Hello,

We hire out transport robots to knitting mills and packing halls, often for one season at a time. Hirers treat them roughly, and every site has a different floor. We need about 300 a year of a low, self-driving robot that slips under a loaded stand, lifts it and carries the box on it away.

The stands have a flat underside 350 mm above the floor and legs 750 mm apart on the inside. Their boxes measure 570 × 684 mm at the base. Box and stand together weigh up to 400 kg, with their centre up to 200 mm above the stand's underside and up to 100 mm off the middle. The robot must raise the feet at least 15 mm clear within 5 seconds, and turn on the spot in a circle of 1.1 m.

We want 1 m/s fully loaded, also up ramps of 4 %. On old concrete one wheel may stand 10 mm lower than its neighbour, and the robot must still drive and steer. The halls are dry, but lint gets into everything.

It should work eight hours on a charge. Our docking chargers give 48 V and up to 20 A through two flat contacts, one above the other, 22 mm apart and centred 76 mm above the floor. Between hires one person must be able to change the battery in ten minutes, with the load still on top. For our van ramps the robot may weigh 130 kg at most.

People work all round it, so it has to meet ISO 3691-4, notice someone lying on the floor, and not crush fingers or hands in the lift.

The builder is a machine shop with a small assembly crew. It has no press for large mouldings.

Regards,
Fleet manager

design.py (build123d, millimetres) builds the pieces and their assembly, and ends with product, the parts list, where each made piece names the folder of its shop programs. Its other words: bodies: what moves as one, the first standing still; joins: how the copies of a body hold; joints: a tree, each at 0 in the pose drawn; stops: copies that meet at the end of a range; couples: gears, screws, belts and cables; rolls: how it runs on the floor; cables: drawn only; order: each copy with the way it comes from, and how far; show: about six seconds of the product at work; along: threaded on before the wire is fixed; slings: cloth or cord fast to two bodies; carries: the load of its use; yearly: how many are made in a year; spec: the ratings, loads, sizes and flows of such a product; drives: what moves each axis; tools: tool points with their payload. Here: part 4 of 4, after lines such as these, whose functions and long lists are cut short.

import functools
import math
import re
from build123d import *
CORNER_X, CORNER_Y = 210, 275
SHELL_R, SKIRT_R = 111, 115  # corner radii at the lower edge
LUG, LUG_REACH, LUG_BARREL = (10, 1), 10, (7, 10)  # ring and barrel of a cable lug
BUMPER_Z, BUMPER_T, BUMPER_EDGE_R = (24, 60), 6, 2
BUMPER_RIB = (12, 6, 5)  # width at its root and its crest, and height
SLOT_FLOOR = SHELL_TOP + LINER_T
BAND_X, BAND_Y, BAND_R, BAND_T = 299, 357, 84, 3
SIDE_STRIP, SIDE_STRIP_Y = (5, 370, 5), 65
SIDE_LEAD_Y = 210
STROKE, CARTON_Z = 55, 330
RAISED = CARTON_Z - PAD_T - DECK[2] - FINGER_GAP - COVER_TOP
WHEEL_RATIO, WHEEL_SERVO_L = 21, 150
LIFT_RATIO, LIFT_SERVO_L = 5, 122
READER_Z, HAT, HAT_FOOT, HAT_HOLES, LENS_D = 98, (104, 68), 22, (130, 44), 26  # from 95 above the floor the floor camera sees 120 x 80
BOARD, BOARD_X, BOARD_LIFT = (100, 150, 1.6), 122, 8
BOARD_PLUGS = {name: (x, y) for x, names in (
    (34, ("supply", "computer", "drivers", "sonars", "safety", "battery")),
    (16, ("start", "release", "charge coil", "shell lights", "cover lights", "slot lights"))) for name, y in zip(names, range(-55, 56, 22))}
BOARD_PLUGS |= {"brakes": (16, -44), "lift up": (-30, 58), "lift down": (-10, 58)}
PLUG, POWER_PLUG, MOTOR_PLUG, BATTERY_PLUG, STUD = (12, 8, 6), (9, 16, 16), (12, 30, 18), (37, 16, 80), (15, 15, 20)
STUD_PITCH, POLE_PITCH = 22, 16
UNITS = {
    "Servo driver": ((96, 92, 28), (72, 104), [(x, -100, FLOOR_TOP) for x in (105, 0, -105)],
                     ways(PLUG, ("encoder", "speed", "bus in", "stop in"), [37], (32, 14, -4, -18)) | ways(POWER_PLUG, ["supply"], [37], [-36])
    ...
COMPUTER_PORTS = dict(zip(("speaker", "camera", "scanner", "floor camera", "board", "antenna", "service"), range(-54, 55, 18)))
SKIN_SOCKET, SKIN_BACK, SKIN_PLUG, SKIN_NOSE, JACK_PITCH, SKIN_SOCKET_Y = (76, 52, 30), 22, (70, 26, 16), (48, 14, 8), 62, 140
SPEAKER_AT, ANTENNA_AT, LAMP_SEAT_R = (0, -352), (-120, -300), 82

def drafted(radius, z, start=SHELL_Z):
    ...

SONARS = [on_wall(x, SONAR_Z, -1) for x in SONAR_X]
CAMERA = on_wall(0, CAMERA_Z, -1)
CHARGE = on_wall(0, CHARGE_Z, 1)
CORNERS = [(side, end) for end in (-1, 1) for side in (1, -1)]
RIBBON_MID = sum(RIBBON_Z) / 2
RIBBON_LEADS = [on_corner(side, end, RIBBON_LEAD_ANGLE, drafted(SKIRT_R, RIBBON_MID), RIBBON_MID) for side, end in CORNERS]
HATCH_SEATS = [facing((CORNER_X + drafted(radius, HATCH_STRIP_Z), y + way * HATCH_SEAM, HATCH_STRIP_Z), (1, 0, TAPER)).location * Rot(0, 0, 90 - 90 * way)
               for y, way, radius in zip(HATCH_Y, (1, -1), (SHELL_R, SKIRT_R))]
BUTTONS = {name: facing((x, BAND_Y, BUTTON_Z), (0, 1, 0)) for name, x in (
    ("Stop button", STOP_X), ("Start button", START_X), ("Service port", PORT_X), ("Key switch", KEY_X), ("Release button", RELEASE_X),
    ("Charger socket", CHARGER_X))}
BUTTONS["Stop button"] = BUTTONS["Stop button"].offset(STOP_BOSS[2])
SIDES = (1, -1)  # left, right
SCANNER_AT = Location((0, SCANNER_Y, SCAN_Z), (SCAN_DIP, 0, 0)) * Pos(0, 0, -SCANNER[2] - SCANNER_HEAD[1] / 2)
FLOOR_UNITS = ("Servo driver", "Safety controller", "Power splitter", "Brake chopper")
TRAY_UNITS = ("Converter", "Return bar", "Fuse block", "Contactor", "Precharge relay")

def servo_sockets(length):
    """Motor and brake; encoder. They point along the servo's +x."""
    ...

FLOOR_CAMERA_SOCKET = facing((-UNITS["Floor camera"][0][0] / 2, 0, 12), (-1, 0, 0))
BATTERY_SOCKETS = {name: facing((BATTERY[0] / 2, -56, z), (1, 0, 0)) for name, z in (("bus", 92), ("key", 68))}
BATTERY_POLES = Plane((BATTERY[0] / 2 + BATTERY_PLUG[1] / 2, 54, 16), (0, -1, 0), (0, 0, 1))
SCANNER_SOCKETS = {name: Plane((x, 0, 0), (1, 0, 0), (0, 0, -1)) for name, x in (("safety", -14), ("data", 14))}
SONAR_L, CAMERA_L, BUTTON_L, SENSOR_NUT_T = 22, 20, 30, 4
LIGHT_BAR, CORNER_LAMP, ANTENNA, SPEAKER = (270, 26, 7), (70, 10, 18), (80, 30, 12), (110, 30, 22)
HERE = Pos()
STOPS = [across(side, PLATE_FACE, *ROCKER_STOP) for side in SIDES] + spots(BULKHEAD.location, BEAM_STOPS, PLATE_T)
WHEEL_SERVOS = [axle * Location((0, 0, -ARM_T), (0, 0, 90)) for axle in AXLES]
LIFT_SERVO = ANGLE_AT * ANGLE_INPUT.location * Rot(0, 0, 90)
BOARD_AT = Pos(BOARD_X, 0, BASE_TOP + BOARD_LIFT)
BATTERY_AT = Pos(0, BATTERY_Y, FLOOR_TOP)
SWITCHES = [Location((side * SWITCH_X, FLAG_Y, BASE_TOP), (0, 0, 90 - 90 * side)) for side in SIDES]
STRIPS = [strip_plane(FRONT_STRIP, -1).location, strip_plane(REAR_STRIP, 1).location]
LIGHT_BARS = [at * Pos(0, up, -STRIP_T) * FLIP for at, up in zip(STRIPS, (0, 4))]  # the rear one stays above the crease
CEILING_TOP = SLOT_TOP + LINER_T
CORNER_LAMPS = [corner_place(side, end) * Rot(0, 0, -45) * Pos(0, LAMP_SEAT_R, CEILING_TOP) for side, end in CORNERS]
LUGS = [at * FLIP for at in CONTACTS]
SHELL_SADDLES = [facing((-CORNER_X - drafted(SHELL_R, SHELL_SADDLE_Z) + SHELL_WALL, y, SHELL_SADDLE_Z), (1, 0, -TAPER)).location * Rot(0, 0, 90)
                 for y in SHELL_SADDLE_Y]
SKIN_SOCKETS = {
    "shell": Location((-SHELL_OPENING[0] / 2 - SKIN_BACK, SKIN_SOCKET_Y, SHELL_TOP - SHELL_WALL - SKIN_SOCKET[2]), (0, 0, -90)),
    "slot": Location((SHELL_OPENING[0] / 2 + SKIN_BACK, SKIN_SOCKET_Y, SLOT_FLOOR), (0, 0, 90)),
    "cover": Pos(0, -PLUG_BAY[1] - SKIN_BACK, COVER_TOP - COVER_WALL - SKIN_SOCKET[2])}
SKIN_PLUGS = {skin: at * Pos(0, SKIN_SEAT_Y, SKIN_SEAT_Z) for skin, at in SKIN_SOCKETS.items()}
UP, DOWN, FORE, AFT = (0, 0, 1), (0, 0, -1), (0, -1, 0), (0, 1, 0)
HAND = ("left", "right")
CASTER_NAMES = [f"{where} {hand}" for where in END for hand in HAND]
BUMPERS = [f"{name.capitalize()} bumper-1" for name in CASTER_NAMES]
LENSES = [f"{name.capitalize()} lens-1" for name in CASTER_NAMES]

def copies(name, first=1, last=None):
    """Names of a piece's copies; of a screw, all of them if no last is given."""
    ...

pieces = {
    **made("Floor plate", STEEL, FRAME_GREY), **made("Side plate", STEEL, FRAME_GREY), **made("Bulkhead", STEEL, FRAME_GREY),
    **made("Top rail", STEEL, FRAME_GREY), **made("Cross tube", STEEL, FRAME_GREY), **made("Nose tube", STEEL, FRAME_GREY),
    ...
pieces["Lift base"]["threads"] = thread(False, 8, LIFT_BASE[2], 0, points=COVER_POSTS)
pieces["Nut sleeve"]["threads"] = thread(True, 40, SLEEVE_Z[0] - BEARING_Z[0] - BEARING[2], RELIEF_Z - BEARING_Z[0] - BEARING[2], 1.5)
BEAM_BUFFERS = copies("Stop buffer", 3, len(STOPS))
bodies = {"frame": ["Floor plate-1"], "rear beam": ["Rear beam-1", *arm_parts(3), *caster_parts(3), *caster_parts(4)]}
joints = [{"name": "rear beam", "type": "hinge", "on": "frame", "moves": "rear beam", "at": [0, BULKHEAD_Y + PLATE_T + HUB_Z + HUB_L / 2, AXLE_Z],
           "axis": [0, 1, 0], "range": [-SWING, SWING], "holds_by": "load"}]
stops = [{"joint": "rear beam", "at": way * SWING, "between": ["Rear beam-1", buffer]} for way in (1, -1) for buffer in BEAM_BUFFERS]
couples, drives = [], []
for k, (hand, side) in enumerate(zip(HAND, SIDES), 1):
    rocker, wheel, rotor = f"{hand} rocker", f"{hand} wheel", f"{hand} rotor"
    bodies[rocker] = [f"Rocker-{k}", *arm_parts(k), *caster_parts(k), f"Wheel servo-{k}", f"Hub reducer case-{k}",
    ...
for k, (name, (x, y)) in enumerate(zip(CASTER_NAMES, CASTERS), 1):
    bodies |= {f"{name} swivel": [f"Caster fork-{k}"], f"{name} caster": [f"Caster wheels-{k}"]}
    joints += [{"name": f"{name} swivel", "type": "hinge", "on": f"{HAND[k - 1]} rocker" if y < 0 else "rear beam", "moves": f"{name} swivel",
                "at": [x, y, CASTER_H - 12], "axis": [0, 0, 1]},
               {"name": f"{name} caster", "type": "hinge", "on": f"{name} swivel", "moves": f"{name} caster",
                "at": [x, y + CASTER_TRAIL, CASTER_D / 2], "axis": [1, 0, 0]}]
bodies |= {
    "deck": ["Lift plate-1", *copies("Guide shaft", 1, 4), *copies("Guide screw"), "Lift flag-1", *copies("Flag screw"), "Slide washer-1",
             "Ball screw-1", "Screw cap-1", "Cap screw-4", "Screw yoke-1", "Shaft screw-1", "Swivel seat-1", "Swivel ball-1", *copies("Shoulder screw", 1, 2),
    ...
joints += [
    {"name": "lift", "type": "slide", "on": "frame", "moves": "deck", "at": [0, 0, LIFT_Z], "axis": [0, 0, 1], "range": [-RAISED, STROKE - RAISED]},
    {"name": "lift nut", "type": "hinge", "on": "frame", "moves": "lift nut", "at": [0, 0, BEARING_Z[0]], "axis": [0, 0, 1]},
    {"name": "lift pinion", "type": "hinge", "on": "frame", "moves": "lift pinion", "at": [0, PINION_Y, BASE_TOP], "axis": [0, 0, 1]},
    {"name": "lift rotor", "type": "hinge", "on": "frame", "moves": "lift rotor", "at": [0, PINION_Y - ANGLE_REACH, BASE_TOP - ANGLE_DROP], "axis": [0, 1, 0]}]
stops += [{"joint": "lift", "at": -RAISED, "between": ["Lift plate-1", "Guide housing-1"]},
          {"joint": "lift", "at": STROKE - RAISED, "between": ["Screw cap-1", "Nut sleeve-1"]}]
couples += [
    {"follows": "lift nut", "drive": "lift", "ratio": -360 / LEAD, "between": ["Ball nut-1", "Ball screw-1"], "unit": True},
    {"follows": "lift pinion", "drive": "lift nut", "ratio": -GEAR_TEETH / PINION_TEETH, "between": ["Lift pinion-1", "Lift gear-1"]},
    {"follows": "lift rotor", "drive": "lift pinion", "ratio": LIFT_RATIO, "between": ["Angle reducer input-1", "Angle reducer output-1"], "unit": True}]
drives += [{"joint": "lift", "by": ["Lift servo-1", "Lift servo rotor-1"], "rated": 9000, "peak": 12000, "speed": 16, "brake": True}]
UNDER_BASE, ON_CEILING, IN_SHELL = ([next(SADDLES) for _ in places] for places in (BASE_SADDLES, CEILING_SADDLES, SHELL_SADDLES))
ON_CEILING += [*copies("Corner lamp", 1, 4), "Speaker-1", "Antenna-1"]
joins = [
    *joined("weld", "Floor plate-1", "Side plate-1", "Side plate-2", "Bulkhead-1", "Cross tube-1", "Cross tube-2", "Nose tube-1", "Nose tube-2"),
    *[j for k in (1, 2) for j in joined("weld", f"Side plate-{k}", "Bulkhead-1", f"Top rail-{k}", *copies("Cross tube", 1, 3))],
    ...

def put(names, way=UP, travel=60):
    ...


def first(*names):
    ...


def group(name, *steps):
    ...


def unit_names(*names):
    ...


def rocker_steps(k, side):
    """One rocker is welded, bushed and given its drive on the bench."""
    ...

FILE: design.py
def pivot_steps(k, arm, buffers, out):
    return [put(f"Pivot pin-{k}", out), put(copies("Pin screw", 4 * k - 3, 4 * k), out),
            put(f"Thrust ring-{k}", out, 80), put(buffers, out), put(arm, out, 300), put(f"End cap-{k}", out), put(f"Cap screw-{k}", out)]


def plug_steps(k):
    return [put(f"Skin plug-{k}"), put(copies("Jack screw", 2 * k - 1, 2 * k))]


def clamp_group(k, side):
    return group(f"clamp {k}", first(f"Battery clamp-{k}"), put(f"Foam pad-{2 * k - 1}", DOWN), put(f"Foam pad-{2 * k}", (-side, 0, 0)))


HATCH_OUT = Plane(HATCH_SEATS[0]).z_dir
order = [
    first("Floor plate-1"), put(copies("Side plate", 1, 2)), put("Bulkhead-1", AFT), put(["Cross tube-1", "Cross tube-2"], UP, 160), put("Cross tube-3"),
    put(copies("Nose tube", 1, 2)), put(copies("Top rail", 1, 2)), *[put(f"Stop pin-{k}", Plane(at).z_dir) for k, at in enumerate(STOPS, 1)],
    put(copies("Dowel", 1, 2)), {"put": copies("Side grommet", 1, 2), "in_place": "wound"},  # a strip that is pushed onto the edge
    put(unit_names(*FLOOR_UNITS), UP, 170), put(copies("Floor unit screw"), UP, 170),
    put("Camera bracket-1", UP, 170), put(copies("Bracket screw"), UP, 170), put("Floor camera-1", UP, 100), put(copies("Camera screw"), UP, 100),
    *[step for k, side in enumerate(SIDES, 1) for step in rocker_steps(k, side) + pivot_steps(k, f"@rocker {k}", f"Stop buffer-{k}", (side, 0, 0))],
    group("beam", first("Rear beam-1"), put("Pivot hub-3", FORE), put(["Caster pad-3", "Caster pad-4"], DOWN), put("Pivot bush-3", FORE), put("Pivot bush-6", AFT)),
    *pivot_steps(3, "@beam", BEAM_BUFFERS, AFT),
    *[put([f"Caster {part}-{k}" for part in ("plate", "fork", "wheels")], DOWN, 110) for k in range(1, 5)], put(copies("Caster screw"), DOWN, 110),
    put("Power tray-1", AFT), put(copies("Tray screw"), AFT), put("Edge trim-1"), put(unit_names(*TRAY_UNITS)), put(copies("Tray unit screw")),
    put("Scanner bracket-1", UP, 170), put(copies("Foot screw", 1, 2), UP, 170), put("Scanner-1", FORE), put(copies("Scanner screw"), AFT),
    put("Charge bracket-1", UP, 200), put(copies("Foot screw", 3, 4), UP, 200),

    *[group(f"guide {k}", first(f"Guide housing-{k}"), put(f"Guide bush-{k}", DOWN), put(f"Guide bush-{k + 4}"), put(f"Wiper-{k}")) for k in range(1, 5)],
    group("lift plate", first("Lift plate-1"), put(copies("Guide shaft", 1, 4), DOWN), put(copies("Guide screw")), put("Slide washer-1", DOWN),
          put("Lift flag-1", DOWN), put(copies("Flag screw"), DOWN)),
    group("lift",
          first("Lift base-1"), put(copies("Dowel", 3, 4)), put("Pillar-1", UP, 70), put(copies("Pillar screw")),
          put(["Bearing outer ring-1", "Bearing inner ring-1"]), put("Nut sleeve-1", UP, 90), put("Bearing spacer-1", DOWN),
          put(["Bearing outer ring-2", "Bearing inner ring-2"], DOWN), put("Tab washer-1", DOWN), put("Round nut-1", DOWN),
          put("Motor plate-1"), put(copies("Motor plate screw")),
          put([f"Angle reducer {part}-1" for part in ("case", "input", "output")], DOWN, 70), put(copies("Angle screw")),
          put(["Lift servo-1", "Lift servo rotor-1"], FORE), put(copies("Servo screw", 9, 12), FORE, 130),
          put("Lift gear-1"), put(["Ball nut-1", "Ball screw-1"], UP, 150), put(copies("Nut screw")),
          put("Screw cap-1", DOWN), put("Cap screw-4", DOWN), put("Lift pinion-1"), put("Pinion cap-1"), put("Pinion screw-1"),
          put(copies("Hood post", 1, 4)), put("Gear hood-1", UP, 110), put(copies("Hood screw")),
          put(copies("Lift switch", 1, 2)), put(copies("Switch screw")), put("Computer-1"), put(copies("Computer screw")),
          put(copies("Standoff", 1, 6)), put("Controller board-1"), put(copies("Board screw")),
          put("Screw yoke-1"), put("Shaft screw-1"), put(["Swivel seat-1", "Swivel ball-1"]),
          *[put(f"@guide {k}") for k in range(1, 5)], put("@lift plate", UP, 160), put(copies("Shoulder screw", 1, 2)),
          put(copies("Housing screw"), DOWN), put(UNDER_BASE, DOWN)),
    put("@lift", UP, 160), put(copies("Base screw")), put(copies("Cover post", 1, 4)),
    clamp_group(2, -1), put("@clamp 2", Vector(-1, 0, 1).normalized(), 220), put(copies("Clamp screw", 3, 4)),
    put(copies("Wheel guard", 1, 2), UP, 140), put(copies("Guard screw")),
    put(copies("Shell post", 1, 8)), put(copies("Post screw"), DOWN),

    group("shell", first("Lower shell-1"),
          *[step for k, at in enumerate(SONARS, 1) for step in (put(f"Sonar-{k}", at.z_dir), put(f"Sonar nut-{k}", -at.z_dir))],
          put("Camera-1", CAMERA.z_dir), put("Camera nut-1", -CAMERA.z_dir), put("Camera ring-1", CAMERA.z_dir),
          *[step for k, (name, at) in enumerate(zip(("Front", "Rear"), map(Plane, STRIPS)), 1)
            for step in (put(f"Light bar-{k}", -at.z_dir), put(f"{name} light strip-1", at.z_dir))],
          *[put(name, (side, end, 0)) for k, (side, end) in enumerate(CORNERS) for name in (f"Ribbon switch-{k + 1}", BUMPERS[k])],
          put(copies("Hatch strip", 1, 2), -HATCH_OUT), put("Skin socket-1", DOWN), put(IN_SHELL, Plane(SHELL_SADDLES[0]).z_dir, 15)),
    put("@shell", UP, 340), *plug_steps(1),
    # The battery goes in through the hatch, as it does in service: six screws
    put("Battery-1", (1, 0, 0), 560), clamp_group(1, 1), {"put": ["@clamp 1"], "path": [[0, 0, 3], [150, 0, 0]]}, put(copies("Clamp screw", 1, 2)),
    put("Battery hatch-1", HATCH_OUT), put(copies("Hatch screw"), HATCH_OUT),
    group("charge plate", first("Charge block-1"), put(copies("Charge contact", 1, 2), CHARGE.z_dir), put(copies("Contact screw"), -CHARGE.z_dir),
          put(copies("Cable lug", 1, 2), -CHARGE.z_dir), put(copies("Lug screw"), -CHARGE.z_dir)),
    put("@charge plate", CHARGE.z_dir), put(copies("Charge screw"), CHARGE.z_dir),
    group("slot", first("Slot floor-1"), put("Slot band-1"), put("Slot screen-1"), put(copies("Side light", 1, 2)), put("Skin socket-2"),
          put("Stop boss-1", AFT), put([f"{name}-1" for name in BUTTONS], AFT), put(copies("Button nut", 1, len(BUTTONS)), FORE)),
    put("@slot", UP, 140), put(copies("Liner screw") + copies("Nose screw")), *plug_steps(2),
    group("ceiling", first("Slot ceiling-1"), put(ON_CEILING)),
    group("cover", first("Top cover-1"), *[put(name, (side, end, 0)) for name, (side, end) in zip(LENSES, CORNERS)], put("@ceiling", DOWN),
          put("Skin socket-3", DOWN)),
    put("@cover", UP, 110), *plug_steps(3), put(["Bellows flange-1", "Bellows-1", "Bellows collar-1"]), put(copies("Cover screw")),
    put("Deck-1"), put(copies("Deck screw")), put(copies("Deck pad", 1, 4)),
    group("load", first("Carton-1"), put("Carton tape-1", UP, 90), put("Carton tape-2", DOWN, 90)), put("@load"),
]

# ======================================== Cables ========================================
# The cables are tied in bundles, and to the saddles; each has a plug or a lug at its ends. The ties and the board's plugs aren't drawn
BEND = 3.8  # radius of a bend, in diameters
PLUS, MINUS, POWER, SIGNAL, DATA = "red rubber", "black rubber", "#e07818 plastic", "grey plastic", "#2858c0 plastic"


def lead(place, x=0, y=0, z=0, way=UP):
    """Where a cable leaves a piece that stands at place; z of the plane points along the cable."""
    return Plane(place * Plane((x, y, z), z_dir=way).location)


def socket(name, port, copy=1, x=0, y=0):
    """x and y move the cable over where two share a plug or a stud."""
    (_, _, height), _, places, ports = UNITS[name]
    *at, kind = ports[port]
    return lead(Pos(*places[copy - 1]) * Pos(x, y), *at, height + kind[2])


def plugged(place, face, kind=PLUG, x=0):
    return lead(place * face.location, x, z=kind[2])


def skin_plug(skin, way):
    """One of the ways along the plug's hood, counted from its middle."""
    return lead(SKIN_PLUGS[skin], 7 * way, SKIN_PLUG[1] / 2, SKIN_PLUG[2] / 2, AFT)


def skin_socket(skin, end, y, z):
    """A lead's way into one end of the socket."""
    return lead(SKIN_SOCKETS[skin], end * SKIN_SOCKET[0] / 2, y, z, (end, 0, 0))


def board(port):
    return lead(BOARD_AT, *BOARD_PLUGS[port], BOARD[2])


def computer(port):
    (width, _, height), _, (at,), _ = UNITS["Computer"]
    return lead(Pos(*at), -width / 2 - PLUG[2], COMPUTER_PORTS[port], height / 2 + 3, (-1, 0, 0))


def battery(port):
    return plugged(BATTERY_AT, BATTERY_SOCKETS[port])


def battery_pole(side):
    return plugged(BATTERY_AT, BATTERY_POLES, BATTERY_PLUG, side * POLE_PITCH / 2)


def scanner(port):
    return plugged(SCANNER_AT, SCANNER_SOCKETS[port])


def wheel_servo(k, port):
    return plugged(WHEEL_SERVOS[k - 1], *servo_sockets(WHEEL_SERVO_L)[port])


def lift_servo(port):
    return plugged(LIFT_SERVO, *servo_sockets(LIFT_SERVO_L)[port])


def button(name, x=0):
    return lead(BUTTONS[name].location, x, z=-BUTTON_L, way=DOWN)


def sonar(k, side):
    return lead(SONARS[k - 1].location, 4 * side, z=-SONAR_L, way=DOWN)


def ribbon(k, side=0):
    return lead(RIBBON_LEADS[k - 1].location, 2 * side, way=DOWN)


def contact(k):
    return lead(LUGS[k - 1], LUG_REACH, z=LUG_BARREL[1])


def light_bar(k):
    return lead(LIGHT_BARS[k - 1], (-95, 120)[k - 1], z=LIGHT_BAR[2])


def corner_lamp(k, way):
    return lead(CORNER_LAMPS[k - 1], way * (CORNER_LAMP[0] / 2 - 8), -CORNER_LAMP[1] / 2, 5, FORE)


def side_light(side):
    return lead(HERE, side * BAND_X, SIDE_LEAD_Y, SLOT_FLOOR + SIDE_STRIP[2] / 2, (-side, 0, 0))


def lift_switch(k):
    return lead(SWITCHES[k - 1], z=7)


def cable(d, finish, start, way, end, body="frame", radius=None):
    """A cable that is laid along the frame. Each word of way is one straight run, to that coordinate;
    a bare letter runs into line with the end. From a moving body the first bend hangs free."""
    radius = radius or BEND * d
    corners = [start.origin, start.offset(radius + 2).origin]
    last = end.offset(radius + 2).origin
    for run in way.split():
        corners.append(Vector(corners[-1]))
        for axis, to in re.findall(r"([XYZ])([-\d]*)", run.upper()):
            setattr(corners[-1], axis, float(to or getattr(last, axis)))
    corners += [last, end.origin]
    through = [(start.origin, start.z_dir)]
    for a, b, c in zip(corners, corners[1:], corners[2:]):
        into, out = (b - a).normalized(), (c - b).normalized()
        back = radius * math.tan(math.radians(into.get_angle(out)) / 2)
        through += [(b - into * back, into), (b + out * back, out)] * (back > 0.1)
    through += [(end.origin, -end.z_dir)]
    if body != "frame":
        del through[1]
    return {"d": d, "finish": finish, "through": [["frame" if k else body, [round(v, 2) for v in at], [round(v, 4) for v in heading]]
                                                  for k, (at, heading) in enumerate(through)]}


# Rails
#   48 V battery rail: LiFePO4 pack, 24 Ah, 50 A; the key switch's first pole turns its BMS on. 10 mm2 from its plug to fuse block and return bar.
#   48 V drive rail: 40 A fuse, contactor 2 (100 A), 10 mm2 to the splitter; from there 20 A slow-blow and 2 x 1.5 mm2 to each driver and the chopper.
#     The precharge relay fills the drivers' capacitors through 22 ohm (2.5 A), and then closes the contactor.
#     The brake chopper takes what the motors feed back (0.8 kW, 320 J a stop) while the pack is full or the contactor is open.
#   48 V charge rail: rear contacts, contactor 1, 30 A fuse, 6 mm2; 20 A, and dead until the board closes the contactor.
#     The hand charger's socket goes through a 15 A fuse and 1.5 mm2 straight to the battery rail, so it also wakes a flat pack.
#     A bridge in the charger's plug closes the socket's pilot pair, which the safety controller reads.
#   24 V rail: 7.5 A fuse, converter (10 A), 2 x 1 mm2 to the controller board; 5 A fuse there, 3.4 A drawn, and 4 A while the brakes are released.
#     The converter runs only while the key switch's second pole closes its "enable": with the key off a charger powers nothing but the pack.
#   5 V 0.5 A and 3.3 V 0.1 A: regulators on the board. The two cameras take 5 V 0.6 A from the computer's USB ports.
# Drives
#   Left wheel, lift and right wheel servo (11 A, 33 A for a moment; the lift's half of it): drivers 1, 2 and 3 (15 A, 35 A peak).
#   Each motor cable has 3 x 1 mm2 and a pair for the 24 V brake, on that driver's brake output; each encoder has its own shielded cable to it.
#   24 V for logic, and CAN, run from the board's "drivers" plug through the three drivers ("bus in", "bus out").
# Stop circuit
#   Inputs of the safety controller: stop button (two channels), the scanner's two field outputs, the ribbon switches (two chains with end resistors),
#   the charger's pilot pair, the release button's NC contact, the mirror contact of contactor 2, and the encoder outputs of drivers 1 and 3.
#   By these it picks the scanner's field for the speed and the turn, and holds reversing, which only docking needs, to 0.1 m/s and curves to 0.6 m/s2.
#   Its outputs run through the three drivers ("stop in", "stop out"): quick stop, both STO channels and the brakes' 24 V; another holds contactor 2.
#   A stop is of category 1 (IEC 60204-1): the drivers ramp down, and after 1.2 s STO and the brakes' supply drop, whatever the software does.
#   After a scanner stop the robot goes on 2 s after the field is clear. Stop button and bumpers also drop contactor 2, and only the start button resets them.
#   So do the pilot pair and the release button: while a charger is plugged in or the button is held, STO stays on and the start button does nothing.
#   The release button's NO contact passes 24 V from the board's "release" plug, by copper alone, to its "brakes" plug and on to the "release" inputs
#   of drivers 1 and 3, which reach their brake outputs through a diode (0.3 A each). The 24 V rail outlasts every stop, so the robot can always be pushed
#   while the button is held; the lift's brake stays on.
#   The board's "safety" plug feeds the safety controller, reads it, and passes on the start button.
# Other inputs and outputs
#   Board: start and release buttons, lift switches 1 (top) and 2 (bottom), five sonars on one RS-485 line, the battery's CAN, the coil of contactor 1,
#   two light bars, two side lights and four corner lamps. Computer: scanner data, both cameras, antenna, speaker, service port.
#   On the board, only plugs that bear each other's leads are alike; each CAN and RS-485 plug has a TVS array beside it.
#   All that sits in shell, slot or cover is wired to that skin's socket on the bench, so each skin comes off after one plug.
cables = [
    # 48 V
    cable(6, PLUS, battery_pole(-1), "z", socket("Fuse block", "battery")),
    cable(6, MINUS, battery_pole(1), "z x", socket("Return bar", "battery")),
    cable(6, PLUS, socket("Fuse block", "drives"), "z", socket("Contactor", "a", 2, y=2)),
    cable(6, PLUS, socket("Contactor", "b", 2, y=-2), "y191 xz183 y-214 y", socket("Power splitter", "plus")),
    cable(6, MINUS, socket("Return bar", "drives"), "z223 y191 x30 x70z183 y-214 y xz109", socket("Power splitter", "minus")),
    cable(3, PLUS, socket("Contactor", "a", 2, y=-3.5), "z231 xy", socket("Precharge relay", "resistor", y=-4)),
    cable(3, PLUS, socket("Contactor", "b", 2, y=3.5), "xy", socket("Precharge relay", "resistor", y=4)),
    cable(6, POWER, socket("Power splitter", "out 1"), "z", socket("Servo driver", "supply", 1)),
    cable(6, POWER, socket("Power splitter", "out 2"), "z", socket("Servo driver", "supply", 2), radius=19),
    cable(6, POWER, socket("Power splitter", "out 3"), "z", socket("Servo driver", "supply", 3), radius=19),
    cable(6, POWER, socket("Power splitter", "chopper"), "z", socket("Brake chopper", "supply"), radius=19),
    cable(5, PLUS, socket("Fuse block", "charge"), "z", socket("Contactor", "b", 1)),
    cable(5, PLUS, socket("Contactor", "a", 1), "z243 x132y293 x12 z157 y z131", contact(1)),
    cable(5, MINUS, socket("Return bar", "charge"), "x-24 z157 y z131", contact(2)),
    cable(3, PLUS, socket("Fuse block", "charger"), "z x159y251 x225 y", skin_plug("slot", 4.5)),
    cable(3, MINUS, socket("Return bar", "charger"), "z209 x-36y266 y197 x210 yz", skin_plug("slot", 3.5)),
    cable(3, PLUS, socket("Fuse block", "converter"), "z223 x-75 xy", socket("Converter", "in", y=4)),
    cable(3, MINUS, socket("Return bar", "converter"), "z", socket("Converter", "in", y=-4)),
    # Motors, brakes and encoders
    cable(7, POWER, wheel_servo(1, "motor"), "z160 xy", socket("Servo driver", "motor", 1), "left rocker", 28),
    cable(5, SIGNAL, wheel_servo(1, "encoder"), "z136 xy", socket("Servo driver", "encoder", 1), "left rocker", 34),
    cable(7, POWER, wheel_servo(2, "motor"), "z166 xy", socket("Servo driver", "motor", 3), "right rocker", 52),
    cable(5, SIGNAL, wheel_servo(2, "encoder"), "z152 xy", socket("Servo driver", "encoder", 3), "right rocker", 50),
    cable(7, POWER, lift_servo("motor"), "xz183 y", socket("Servo driver", "motor", 2)),
    cable(5, SIGNAL, lift_servo("encoder"), "z183 y", socket("Servo driver", "encoder", 2)),
    # 24 V and CAN
    cable(5, POWER, socket("Converter", "out"), "z249 y74 x y-31", board("supply")),
    cable(4, SIGNAL, board("drivers"), "z239 x201y-34 z105 x162 y", socket("Servo driver", "bus in", 1)),
    cable(4, SIGNAL, socket("Servo driver", "bus out", 1), "", socket("Servo driver", "bus in", 2)),
    cable(4, SIGNAL, socket("Servo driver", "bus out", 2), "", socket("Servo driver", "bus in", 3)),
    cable(4, SIGNAL, board("computer"), "z241 y8z x72 y74 x-201 y", computer("board")),
    cable(4, SIGNAL, board("battery"), "z239 x180y x", battery("bus")),
    cable(3, SIGNAL, skin_plug("slot", -3.5), "xz163 z147", battery("key")),
    cable(3, SIGNAL, socket("Converter", "enable"), "y186 x150 x178z216 x208yz", skin_plug("slot", 2.5)),  # the key switch's second pole
    cable(3, SIGNAL, board("charge coil"), "z239 x156y41 y230 xy", socket("Contactor", "coil", 1)),
    # Stop circuit
    cable(4, SIGNAL, board("safety"), "z239 x72 y x", socket("Safety controller", "link")),
    cable(4, SIGNAL, socket("Safety controller", "drivers"), "y x", socket("Servo driver", "stop in", 1)),
    cable(4, SIGNAL, socket("Servo driver", "stop out", 1), "", socket("Servo driver", "stop in", 2)),
    cable(4, SIGNAL, socket("Servo driver", "stop out", 2), "", socket("Servo driver", "stop in", 3)),
    cable(4, SIGNAL, socket("Servo driver", "speed", 1), "z87 y-124 x-9 y-184 xy", socket("Safety controller", "speed 1")),
    cable(4, SIGNAL, socket("Servo driver", "speed", 3), "z87 xy", socket("Safety controller", "speed 2")),
    cable(4, SIGNAL, socket("Safety controller", "contactor"), "z183 x-53y-172 y41 y218 z215 xy", socket("Precharge relay", "in")),
    cable(4, SIGNAL, socket("Precharge relay", "out"), "z", socket("Contactor", "coil", 2)),
    cable(4, SIGNAL, socket("Safety controller", "panel"), "z213 y-166 x y65", skin_plug("slot", -2.5)),
    cable(3, SIGNAL, socket("Safety controller", "interlocks"), "z219 y-166 x y65", skin_plug("slot", -4.5)),  # charger's pilot, release button's NC
    cable(4, SIGNAL, socket("Safety controller", "scanner"), "", scanner("safety")),

    cable(4, SIGNAL, socket("Safety controller", "bumpers"), "z183 x-59y-184 y86 y179 x-201 yz", skin_plug("shell", -1)),
    # Brake release: from the button, across the board, to the two wheel drivers
    cable(3, SIGNAL, board("release"), "z243 x225 z219 y110 yz", skin_plug("slot", -1.5)),
    cable(3, SIGNAL, board("brakes"), "z235 x205 y z", socket("Servo driver", "release", 1, x=3)),
    cable(3, SIGNAL, socket("Servo driver", "release", 1, x=-3), "", socket("Servo driver", "release", 3)),
    # Buttons, switches, sonars and lights
    cable(3, SIGNAL, board("start"), "z241 x222 z y", skin_plug("slot", -0.5)),
    cable(3, SIGNAL, board("slot lights"), "z235 x183y98 x225 yz", skin_plug("slot", 0.5)),
    cable(3, SIGNAL, board("lift up"), "z236 xy", lift_switch(1)),
    cable(3, SIGNAL, board("lift down"), "z241 x60y71 x y", lift_switch(2)),
    cable(3, SIGNAL, board("sonars"), "z243 x162y62 y173 z201 x-204 yz", skin_plug("shell", -3)),
    cable(3, SIGNAL, board("shell lights"), "z235 x87y29 z259 y71 x-201 z y", skin_plug("shell", 1)),
    cable(3, SIGNAL, board("cover lights"), "z235 y-19z x88y-70 y-130 x", skin_plug("cover", 3)),
    # Data
    cable(4, DATA, computer("scanner"), "x-201 z181 y-274 x-33 z", scanner("data")),
    cable(4, DATA, computer("floor camera"), "x-207 y-34z175 z x-87", plugged(Pos(0, 0, READER_Z), FLOOR_CAMERA_SOCKET)),
    cable(4, DATA, computer("camera"), "x-207 y59 yz", skin_plug("shell", 3)),
    cable(4, DATA, computer("service"), "x-201 y71z265 x216 z y", skin_plug("slot", 1.5)),
    cable(3, DATA, computer("antenna"), "x-198 y-16z y-65 x-88 y-130 x", skin_plug("cover", 0)),
    cable(3, SIGNAL, computer("speaker"), "x-198 y-151 x-72 xz", skin_plug("cover", -3)),
    # In the shell
    cable(3, SIGNAL, skin_socket("shell", 1, 4, 5), "x-307y55z150 y-262 x-290y-315 z70 xy", ribbon(2, -1)),
    cable(3, SIGNAL, ribbon(2, 1), "z85 xy", ribbon(1)),
    cable(3, SIGNAL, skin_socket("shell", -1, 4, 5), "x-303y220 y275 x-290y315 z70 xy", ribbon(4, 1)),
    cable(3, SIGNAL, ribbon(4, -1), "z120 xy", ribbon(3)),
    cable(3, SIGNAL, skin_socket("shell", 1, 12, 5), "x-302y55z150 y-256 xy", sonar(1, -1)),
    cable(3, SIGNAL, sonar(1, 1), "", sonar(2, -1)),
    cable(3, SIGNAL, sonar(2, 1), "x-85y-335 x-55", sonar(3, -1)),
    cable(3, SIGNAL, sonar(3, 1), "x55y-335 x85", sonar(4, -1)),
    cable(3, SIGNAL, sonar(4, 1), "", sonar(5, -1)),
    cable(3, SIGNAL, skin_socket("shell", 1, 4, 13), "x-307y55z157 y-280 x-235y x", light_bar(1)),
    cable(3, SIGNAL, skin_socket("shell", -1, 4, 15), "x-303y220 y290 x-240yz", light_bar(2)),
    cable(4, DATA, skin_socket("shell", 1, 12, 13), "x-302y55z157 y-275 x-250y-331 x-58 x-34yz", lead(CAMERA.location, z=-CAMERA_L, way=DOWN)),
    # In the slot
    cable(4, SIGNAL, button("Stop button"), "y320 x-112z x275 xy290", skin_socket("slot", 1, 4, 24)),
    cable(3, SIGNAL, button("Start button"), "x-60y319z x275 xy290", skin_socket("slot", 1, 3, 10)),
    cable(5, POWER, button("Charger socket"), "x92z x", skin_socket("slot", 1, 18, 27), radius=16),
    cable(3, SIGNAL, button("Charger socket", -5.5), "x96z x", skin_socket("slot", 1, 12, 28)),  # its pilot pair
    cable(4, DATA, button("Service port"), "x122z x", skin_socket("slot", 1, 18, 10)),
    cable(3, SIGNAL, button("Key switch"), "x158z x", skin_socket("slot", 1, 18, 21)),
    cable(3, SIGNAL, button("Release button"), "x", skin_socket("slot", 1, 18, 16)),
    cable(3, SIGNAL, side_light(1), "x", skin_socket("slot", 1, 10, 2.5)),
    cable(3, SIGNAL, side_light(-1), "x-277 y300 x-240y338 x240 xy300", skin_socket("slot", 1, 18, 2.5)),
    # In the cover
    cable(4, SIGNAL, skin_socket("cover", 1, 11, 8), "x111z x", corner_lamp(1, 1)),
    cable(4, SIGNAL, corner_lamp(1, -1), "", corner_lamp(3, 1)),
    cable(4, SIGNAL, corner_lamp(3, -1), "", corner_lamp(4, 1)),
    cable(4, SIGNAL, corner_lamp(4, -1), "", corner_lamp(2, 1)),
    cable(3, DATA, skin_socket("cover", -1, 16, 8), "", lead(Pos(*ANTENNA_AT, CEILING_TOP), y=ANTENNA[1] / 2, z=5, way=AFT)),
    cable(3, SIGNAL, skin_socket("cover", -1, 6, 8), "x-70z y-247 y-274 x", lead(Pos(*SPEAKER_AT, CEILING_TOP), y=SPEAKER[1] / 2, z=5, way=AFT)),
]

product = {
    "name": "Low-profile box-carrying AGV",
    "yearly": 300,
    "pieces": pieces,
    "bodies": bodies,
    "joins": joins,
    "joints": joints,
    "stops": stops,
    "couples": couples,
    "drives": drives,
    "slings": [["Bellows-1", "frame", "deck"]],
    "tools": [{"on": "Deck-1", "at": [0, 0, CARTON_Z], "payload_kg": 400}],
    "rolls": {"along": [0, -1, 0], "wheels": [[f"{hand} wheel", f"Tyre-{k}"] for k, hand in enumerate(HAND, 1)]
              + [[f"{name} caster", f"Caster wheels-{k}"] for k, name in enumerate(CASTER_NAMES, 1)]},
    "carries": [{"on": copies("Deck pad", 1, 4), "newtons": 3920}],
    "cables": cables,
    "order": order,
    "show": [{"move": {"lift": -RAISED}, "seconds": 1}, {"light": True, "seconds": 0.3}, {"move": {"lift": STROKE - RAISED}, "seconds": 1.5},
             {"move": {"roll": 600}, "seconds": 2}, {"move": {"lift": -RAISED}, "seconds": 1.5}],
    "spec": {"size": [round(2 * (corner + drafted(SKIRT_R, RIBBON_MID) + BUMPER_T + BUMPER_RIB[2])) for corner in (CORNER_X, CORNER_Y)] + [None],
             "grams": 114000, "volts": 48, "ip": 20, "run_hours": 8},
}
